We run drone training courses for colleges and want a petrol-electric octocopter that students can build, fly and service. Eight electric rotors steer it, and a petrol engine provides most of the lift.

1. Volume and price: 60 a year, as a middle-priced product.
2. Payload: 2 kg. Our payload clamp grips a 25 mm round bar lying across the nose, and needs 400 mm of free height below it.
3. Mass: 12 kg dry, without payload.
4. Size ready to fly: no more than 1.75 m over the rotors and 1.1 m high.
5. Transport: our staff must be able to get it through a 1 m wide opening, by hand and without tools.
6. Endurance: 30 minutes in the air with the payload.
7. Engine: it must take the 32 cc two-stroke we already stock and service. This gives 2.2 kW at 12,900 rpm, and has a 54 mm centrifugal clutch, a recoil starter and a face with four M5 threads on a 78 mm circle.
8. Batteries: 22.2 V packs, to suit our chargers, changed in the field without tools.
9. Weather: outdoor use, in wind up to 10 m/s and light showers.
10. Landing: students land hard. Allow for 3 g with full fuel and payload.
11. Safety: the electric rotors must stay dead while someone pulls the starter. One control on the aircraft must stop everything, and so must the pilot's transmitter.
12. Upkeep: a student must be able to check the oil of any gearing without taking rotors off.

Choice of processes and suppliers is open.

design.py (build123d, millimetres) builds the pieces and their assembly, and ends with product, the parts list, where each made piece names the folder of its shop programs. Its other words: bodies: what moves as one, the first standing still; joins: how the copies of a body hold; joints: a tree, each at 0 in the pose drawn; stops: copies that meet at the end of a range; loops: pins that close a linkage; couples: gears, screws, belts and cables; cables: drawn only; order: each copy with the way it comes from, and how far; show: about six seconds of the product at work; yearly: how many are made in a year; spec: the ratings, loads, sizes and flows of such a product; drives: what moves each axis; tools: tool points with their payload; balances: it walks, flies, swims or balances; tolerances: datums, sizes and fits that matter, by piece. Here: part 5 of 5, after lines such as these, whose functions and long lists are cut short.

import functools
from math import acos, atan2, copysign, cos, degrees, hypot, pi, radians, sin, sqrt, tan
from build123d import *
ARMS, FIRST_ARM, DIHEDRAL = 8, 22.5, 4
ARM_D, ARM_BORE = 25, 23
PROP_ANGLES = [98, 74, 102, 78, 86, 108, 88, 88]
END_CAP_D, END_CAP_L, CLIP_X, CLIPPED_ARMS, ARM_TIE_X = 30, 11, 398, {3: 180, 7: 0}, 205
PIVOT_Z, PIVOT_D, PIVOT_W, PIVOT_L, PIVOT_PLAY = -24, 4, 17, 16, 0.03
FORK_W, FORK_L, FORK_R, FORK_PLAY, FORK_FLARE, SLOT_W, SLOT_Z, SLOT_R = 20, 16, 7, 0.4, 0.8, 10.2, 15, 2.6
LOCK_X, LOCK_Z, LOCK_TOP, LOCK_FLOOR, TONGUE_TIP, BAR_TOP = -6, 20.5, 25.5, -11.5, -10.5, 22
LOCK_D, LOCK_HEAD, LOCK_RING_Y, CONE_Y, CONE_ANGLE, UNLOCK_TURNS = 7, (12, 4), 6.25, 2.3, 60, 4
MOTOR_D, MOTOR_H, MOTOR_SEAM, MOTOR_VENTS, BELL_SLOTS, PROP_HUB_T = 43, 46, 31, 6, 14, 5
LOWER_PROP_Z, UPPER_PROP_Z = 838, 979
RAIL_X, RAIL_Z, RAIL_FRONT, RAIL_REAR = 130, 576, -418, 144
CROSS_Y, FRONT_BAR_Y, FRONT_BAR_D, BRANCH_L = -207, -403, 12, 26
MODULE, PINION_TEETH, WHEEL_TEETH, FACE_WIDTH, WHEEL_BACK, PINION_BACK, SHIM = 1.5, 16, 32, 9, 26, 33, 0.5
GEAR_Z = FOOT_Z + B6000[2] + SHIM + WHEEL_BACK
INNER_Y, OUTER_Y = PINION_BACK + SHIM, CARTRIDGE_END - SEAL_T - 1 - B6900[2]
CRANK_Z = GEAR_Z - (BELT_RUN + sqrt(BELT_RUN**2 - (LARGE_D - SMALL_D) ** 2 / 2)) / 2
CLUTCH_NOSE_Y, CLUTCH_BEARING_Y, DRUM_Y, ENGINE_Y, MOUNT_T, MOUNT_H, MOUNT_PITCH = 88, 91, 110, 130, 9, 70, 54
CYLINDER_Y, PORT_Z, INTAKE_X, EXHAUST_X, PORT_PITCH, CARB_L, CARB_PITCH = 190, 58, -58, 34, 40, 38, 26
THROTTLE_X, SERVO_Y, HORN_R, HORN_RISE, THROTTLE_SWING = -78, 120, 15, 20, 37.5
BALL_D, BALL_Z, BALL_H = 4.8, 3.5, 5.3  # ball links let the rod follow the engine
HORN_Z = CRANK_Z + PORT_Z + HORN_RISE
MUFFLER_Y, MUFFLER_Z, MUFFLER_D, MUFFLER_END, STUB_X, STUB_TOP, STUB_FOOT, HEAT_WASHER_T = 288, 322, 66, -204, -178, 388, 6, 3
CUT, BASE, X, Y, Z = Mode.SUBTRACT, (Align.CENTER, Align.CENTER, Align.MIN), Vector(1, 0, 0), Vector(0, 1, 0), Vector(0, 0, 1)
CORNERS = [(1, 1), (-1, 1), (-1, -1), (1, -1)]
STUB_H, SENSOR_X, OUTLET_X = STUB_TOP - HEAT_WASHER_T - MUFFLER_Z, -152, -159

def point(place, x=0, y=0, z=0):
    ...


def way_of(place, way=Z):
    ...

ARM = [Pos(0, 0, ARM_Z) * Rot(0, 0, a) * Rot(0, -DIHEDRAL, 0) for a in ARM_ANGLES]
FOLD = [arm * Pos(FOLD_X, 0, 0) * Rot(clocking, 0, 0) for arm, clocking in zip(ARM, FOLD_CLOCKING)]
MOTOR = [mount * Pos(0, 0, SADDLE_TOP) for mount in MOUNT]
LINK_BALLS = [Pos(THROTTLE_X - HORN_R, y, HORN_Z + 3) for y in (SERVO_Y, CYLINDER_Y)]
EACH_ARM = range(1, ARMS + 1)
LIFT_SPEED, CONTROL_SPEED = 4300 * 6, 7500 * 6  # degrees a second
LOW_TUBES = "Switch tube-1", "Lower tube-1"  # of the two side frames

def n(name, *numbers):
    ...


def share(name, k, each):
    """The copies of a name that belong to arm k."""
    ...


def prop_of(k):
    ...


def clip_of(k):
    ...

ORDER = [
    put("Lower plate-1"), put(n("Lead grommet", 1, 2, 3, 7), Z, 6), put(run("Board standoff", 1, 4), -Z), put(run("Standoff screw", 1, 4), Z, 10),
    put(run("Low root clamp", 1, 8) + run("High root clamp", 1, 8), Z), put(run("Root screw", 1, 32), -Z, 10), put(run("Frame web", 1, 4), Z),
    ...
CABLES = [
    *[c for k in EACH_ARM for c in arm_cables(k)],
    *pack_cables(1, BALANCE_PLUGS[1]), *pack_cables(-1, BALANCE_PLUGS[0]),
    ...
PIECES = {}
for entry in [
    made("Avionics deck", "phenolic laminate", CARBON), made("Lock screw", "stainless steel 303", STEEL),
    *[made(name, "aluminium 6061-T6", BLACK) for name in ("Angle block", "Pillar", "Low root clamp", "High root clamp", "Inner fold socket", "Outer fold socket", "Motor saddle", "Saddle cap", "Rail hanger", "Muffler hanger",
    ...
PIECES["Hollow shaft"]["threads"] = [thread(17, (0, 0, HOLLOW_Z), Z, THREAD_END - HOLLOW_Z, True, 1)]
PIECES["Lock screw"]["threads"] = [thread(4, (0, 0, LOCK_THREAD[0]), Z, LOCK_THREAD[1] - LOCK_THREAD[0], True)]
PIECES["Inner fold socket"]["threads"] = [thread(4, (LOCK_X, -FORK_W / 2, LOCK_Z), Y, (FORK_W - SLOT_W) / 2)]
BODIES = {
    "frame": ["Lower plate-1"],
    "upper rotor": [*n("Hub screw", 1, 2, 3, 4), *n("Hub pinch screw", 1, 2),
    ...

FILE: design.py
JOINTS = [
    {"name": "upper rotor", "type": "hinge", "on": "frame", "moves": "upper rotor", "at": [0, 0, UPPER_PROP_Z], "axis": [0, 0, -1]},
    {"name": "lower rotor", "type": "hinge", "on": "frame", "moves": "lower rotor", "at": [0, 0, LOWER_PROP_Z], "axis": [0, 0, 1]},
    {"name": "input", "type": "hinge", "on": "frame", "moves": "input", "at": [0, OUTER_Y, GEAR_Z], "axis": [0, -1, 0]},
    {"name": "clutch", "type": "hinge", "on": "frame", "moves": "clutch", "at": [0, CLUTCH_BEARING_Y, CRANK_Z], "axis": [0, -1, 0]},
    {"name": "crank", "type": "hinge", "on": "frame", "moves": "crank", "at": [0, CYLINDER_Y, CRANK_Z], "axis": [0, -1, 0]},
    {"name": "throttle servo", "type": "hinge", "on": "frame", "moves": "servo horn", "at": [THROTTLE_X, SERVO_Y, HORN_Z], "axis": [0, 0, 1], "range": [-THROTTLE_SWING, THROTTLE_SWING]},
    {"name": "throttle link", "type": "hinge", "on": "servo horn", "moves": "throttle link", "at": list(point(LINK_BALLS[0], z=BALL_Z)), "axis": [0, 0, 1]},
    {"name": "throttle", "type": "hinge", "on": "frame", "moves": "throttle", "at": [THROTTLE_X, CYLINDER_Y, HORN_Z], "axis": [0, 0, 1]}]
JOINS = []
for k in EACH_ARM:
    clip, inner, outer, fold = clip_of(k), f"Inner arm tube-{k}", f"Outer arm tube-{k}", FOLD[k - 1]
    BODIES[f"arm {k}"] = [outer, f"Socket screw-{ARMS + k}", *share("Friction bush", k, 2), *share("Saddle screw", k, 2), *share("Motor screw", k, 4), *[f"{name}-{k}" for name in ("Outer fold socket", "Motor saddle", "Saddle cap", "Motor stator", "Arm end cap")],
                          *([f"Arm clip-{clip}", f"Pinch bolt-{12 + clip}", f"Pinch nut-{12 + clip}"] if clip else [])]
    BODIES[f"rotor {k}"] = [f"Motor rotor-{k}", prop_of(k), *share("Propeller screw", k, 2)]
    BODIES[f"lock {k}"] = [f"Lock {name}-{k}" for name in ("screw", "O-ring", "E-clip")]
    JOINTS += [
        {"name": f"lock {k}", "type": "screw", "on": "frame", "moves": f"lock {k}", "at": list(point(fold, LOCK_X, FORK_W / 2, LOCK_Z)), "axis": list(way_of(fold, Y)), "pitch": 0.7, "range": [0, 360 * UNLOCK_TURNS]},
        {"name": f"fold {k}", "type": "hinge", "on": "frame", "moves": f"arm {k}", "at": list(point(fold, 0, 0, PIVOT_Z)), "axis": list(way_of(fold, Y)), "range": [0, 90], "after": {f"lock {k}": 360 * UNLOCK_TURNS},
         "holds_by": [f"Lock screw-{k}", f"Outer fold socket-{k}"]},
        {"name": f"rotor {k}", "type": "hinge", "on": f"arm {k}", "moves": f"rotor {k}", "at": list(point(MOTOR[k - 1], z=MOTOR_H)), "axis": list(way_of(ARM[k - 1]) * (-1) ** k)}]
    JOINS += [[f"{height} root clamp-{k}", inner, "clamp"] for height in ("Low", "High")]
    JOINS += [[f"Inner fold socket-{k}", inner, "glue"], *[[f"{name}-{k}", outer, how] for name, how in (("Outer fold socket", "glue"), ("Motor saddle", "clamp"), ("Saddle cap", "clamp"), ("Arm end cap", "glue"))],
              *[[bush, f"Outer fold socket-{k}", "press"] for bush in share("Friction bush", k, 2)],
              [f"Lock E-clip-{k}", f"Lock screw-{k}", "snap"], [f"Speed controller-{k}", "Upper plate-1", "glue"], *([[f"Arm clip-{clip}", outer, "clamp"]] if clip else [])]
for c, (sx, sy) in enumerate(CORNERS, 1):
    s, foot = 1 + (sx < 0), f"Brace tee-{c}" if sy > 0 else f"Leg tee-{c + 2}"
    JOINS += [*[[piece, f"Leg-{c}", "clamp"] for piece in (foot, f"Leg tee-{c}", f"Knee-{c}")], [f"Rail hanger-{c}", f"Payload rail-{s}", "clamp"],
              [foot, f"Skid-{s}", "glue"], [f"Leg tee-{c}", f"Payload rail-{s}", "glue"], [f"Knee-{c}", LOW_TUBES[s - 1], "glue"], [f"Brace eye-{c}", f"Brace-{(c + 1) // 2}", "glue"],
              [f"Tube plug-{c}", f"Skid-{s}", "glue"], [f"Tube plug-{c + 4}", f"Payload rail-{s}", "glue"], [f"Small plug-{c - 1}" if c > 1 else "Switch box-1", LOW_TUBES[s - 1], "glue"],
              [f"Knee insert-{c}", f"Knee-{c}", "press"], [f"Skid sleeve-{c}", f"Skid-{s}", "press"], [f"Leg sleeve-{c}", f"Leg-{c}", "press"]]
for s in (1, 2):
    halves = f"Inner pack sleeve-{s}", f"Outer pack sleeve-{s}"
    JOINS += [[f"Cross tee-{s}", "Cross tube-1", "glue"], [f"Cross tee-{s}", f"Payload rail-{s}", "glue"], [f"Rail end tee-{s}", "Front bar-1", "glue"], [f"Rail end tee-{s}", f"Payload rail-{s}", "glue"],
              [f"Tank pad-{s}", "Tray-1", "glue"], [f"Pack mat-{s}", "Tray-1", "glue"], [f"Exhaust clamp-{s}", "Exhaust coupler-1", "clamp"],
              *[[f"{strap} strap-{s}", piece, "tie"] for strap in ("Long", "Cross") for piece in (*halves, "Tray-1")], *[[half, f"Battery-{s}", "press"] for half in halves],
              *[[f"Ignition tie-{s}", piece, "tie"] for piece in ("Ignition unit-1", "Tray-1")],
              [f"6903 outer ring-{s}", "Mast tower-1", "press"], [f"6900 outer ring-{s}", "Input cartridge-1", "press"], [f"6000 outer ring-{s + 1}", "Clutch housing-1", "press"],
              [f"6903 inner ring-{s}", "Hollow shaft-1", "press"], [f"6900 inner ring-{s}", "Input shaft-1", "press"], [f"6000 inner ring-{s + 1}", "Clutch drum-1", "press"]]
JOINS += [[f"{a}-1", f"{b}-1", how] for how, pairs in {
    "glue": [("Stalk foot", "Front bar"), ("Stalk foot", "Antenna stalk"), ("Antenna seat", "Antenna stalk"), ("Satellite receiver", "Antenna seat"), ("Telemetry radio", "Radio holder"),
             ("Flight controller", "Avionics deck"), ("Receiver", "Avionics deck"), ("Buzzer", "Avionics deck"), ("Converter mat", "Tray")],
    "press": [("6000 outer ring", "Gear housing"), ("6000 inner ring", "Inner shaft"), ("6801 outer ring", "Lower hub"), ("6801 inner ring", "Inner shaft"), ("Hub seal", "Lower hub"), ("Mast seal", "Mast tower"), ("Input seal", "Input cartridge"),
              ("Gear pin", "Input shaft"), ("Tank stopper", "Fuel tank"), ("Exhaust coupler", "Muffler"), ("Exhaust coupler", "Exhaust header")],
    "tie": [("Tank strap", "Fuel tank"), ("Tank strap", "Tray"), ("Short strap", "Ignition converter"), ("Short strap", "Tray"), ("Rail tie", "Payload rail")],
    "clamp": [("Probe amplifier", "Brace"), ("Upper hub", "Inner shaft")], "snap": [("Circlip", "Clutch housing")], "weld": [("Header flange", "Exhaust header")]}.items() for a, b in pairs]
JOINS += [["Aerial flag-1", "Inner arm tube-5", "glue"], ["Muffler hanger-1", "Lower tube-1", "clamp"], ["Circlip-2", "Gear housing-1", "snap"]]
JOINS += [[f"Tube tie-{k}", piece, "tie"] for k, piece in enumerate([*n("Inner arm tube", *[arm + 1 for arm in CLIPPED_ARMS]), "Cross tube-1"], 1)]
JOINS += [[f"{tie}-{k}", piece, "tie"] for tie, pieces in (("Stalk tie", 3 * ["Antenna stalk-1"]), ("Lead tie", [*5 * ["Switch tube-1"], "Leg-3"])) for k, piece in enumerate(pieces, 1)]


def every(joint, value):
    return {f"{joint} {k}": value for k in EACH_ARM}


product = {
    "name": "Petrol-electric octocopter drone with coaxial lift rotors",
    "yearly": 60,
    "pieces": PIECES,
    "bodies": BODIES,
    "joins": JOINS,
    "joints": JOINTS,
    "stops": [{"joint": f"fold {k}", "at": end, "between": [f"Inner fold socket-{k}", f"Outer fold socket-{k}"]} for k in EACH_ARM for end in (0, 90)]
             + [{"joint": f"lock {k}", "at": 360 * UNLOCK_TURNS, "between": [f"Lock E-clip-{k}", f"Inner fold socket-{k}"]} for k in EACH_ARM],
    "loops": [{"between": ["throttle link", "throttle"], "at": list(point(LINK_BALLS[1], z=BALL_Z)), "axis": [0, 0, 1]}],
    "couples": [{"follows": "input", "drive": "upper rotor", "ratio": WHEEL_TEETH / PINION_TEETH, "between": ["Bevel pinion-1", "Lower bevel wheel-1"]},
                {"follows": "lower rotor", "drive": "input", "ratio": PINION_TEETH / WHEEL_TEETH, "between": ["Upper bevel wheel-1", "Bevel pinion-1"]},
                {"follows": "clutch", "drive": "input", "between": ["Small pulley-1", "Large pulley-1"], "belt": "Belt-1"},
                {"follows": "crank", "drive": "clutch", "ratio": 1, "between": ["Crankshaft-1", "Clutch drum-1"], "friction": True}],
    "drives": [{"joint": "upper rotor", "by": ["Engine-1", "Crankshaft-1"], "rated": 4.4, "peak": 4.8, "speed": LIFT_SPEED},  # both lift propellers share this torque
               *[{"joint": f"rotor {k}", "by": [f"Motor stator-{k}", f"Motor rotor-{k}"], "rated": 0.3, "peak": 0.4, "speed": CONTROL_SPEED} for k in EACH_ARM],
               {"joint": "throttle servo", "by": ["Throttle servo-1", "Servo horn-1"], "rated": 0.2, "peak": 0.6, "speed": 600}],
    "tools": [{"on": "Cross tube-1", "at": [0, CROSS_Y, RAIL_Z - ARM_D / 2], "payload_kg": 2}],
    "balances": True,
    "cables": CABLES,
    "order": ORDER,
    "tolerances": {"together": [["Upper hub", "Inner shaft"]]},
    "show": [{"move": {"throttle servo": 0, "upper rotor": 180, **every("rotor", 270)}, "seconds": 0.8, "steady": True},
             {"move": {"throttle servo": THROTTLE_SWING, "upper rotor": 1440, **every("rotor", 2160)}, "seconds": 3, "steady": True},
             {"move": {"throttle servo": -THROTTLE_SWING, "upper rotor": 1620, **{f"rotor {k}": 2340 - (-1) ** k * PROP_ANGLES[k - 1] for k in EACH_ARM}}, "seconds": 0.8, "steady": True},
             {"move": every("lock", 360 * UNLOCK_TURNS), "seconds": 0.4},
             {"move": every("fold", 90), "seconds": 1.5}],
    "spec": {"grams": 12000, "volts": 22.2, "use": "outdoor", "rpm": 12900,
             "flows": [{"of": "exhaust gas", "bar": 0.1, "in": [EXHAUST_X - 5, CYLINDER_Y, CRANK_Z + PORT_Z], "out": [OUTLET_X, MUFFLER_Y + MUFFLER_D / 2 + 15, MUFFLER_Z], "bore": 11}]},
}
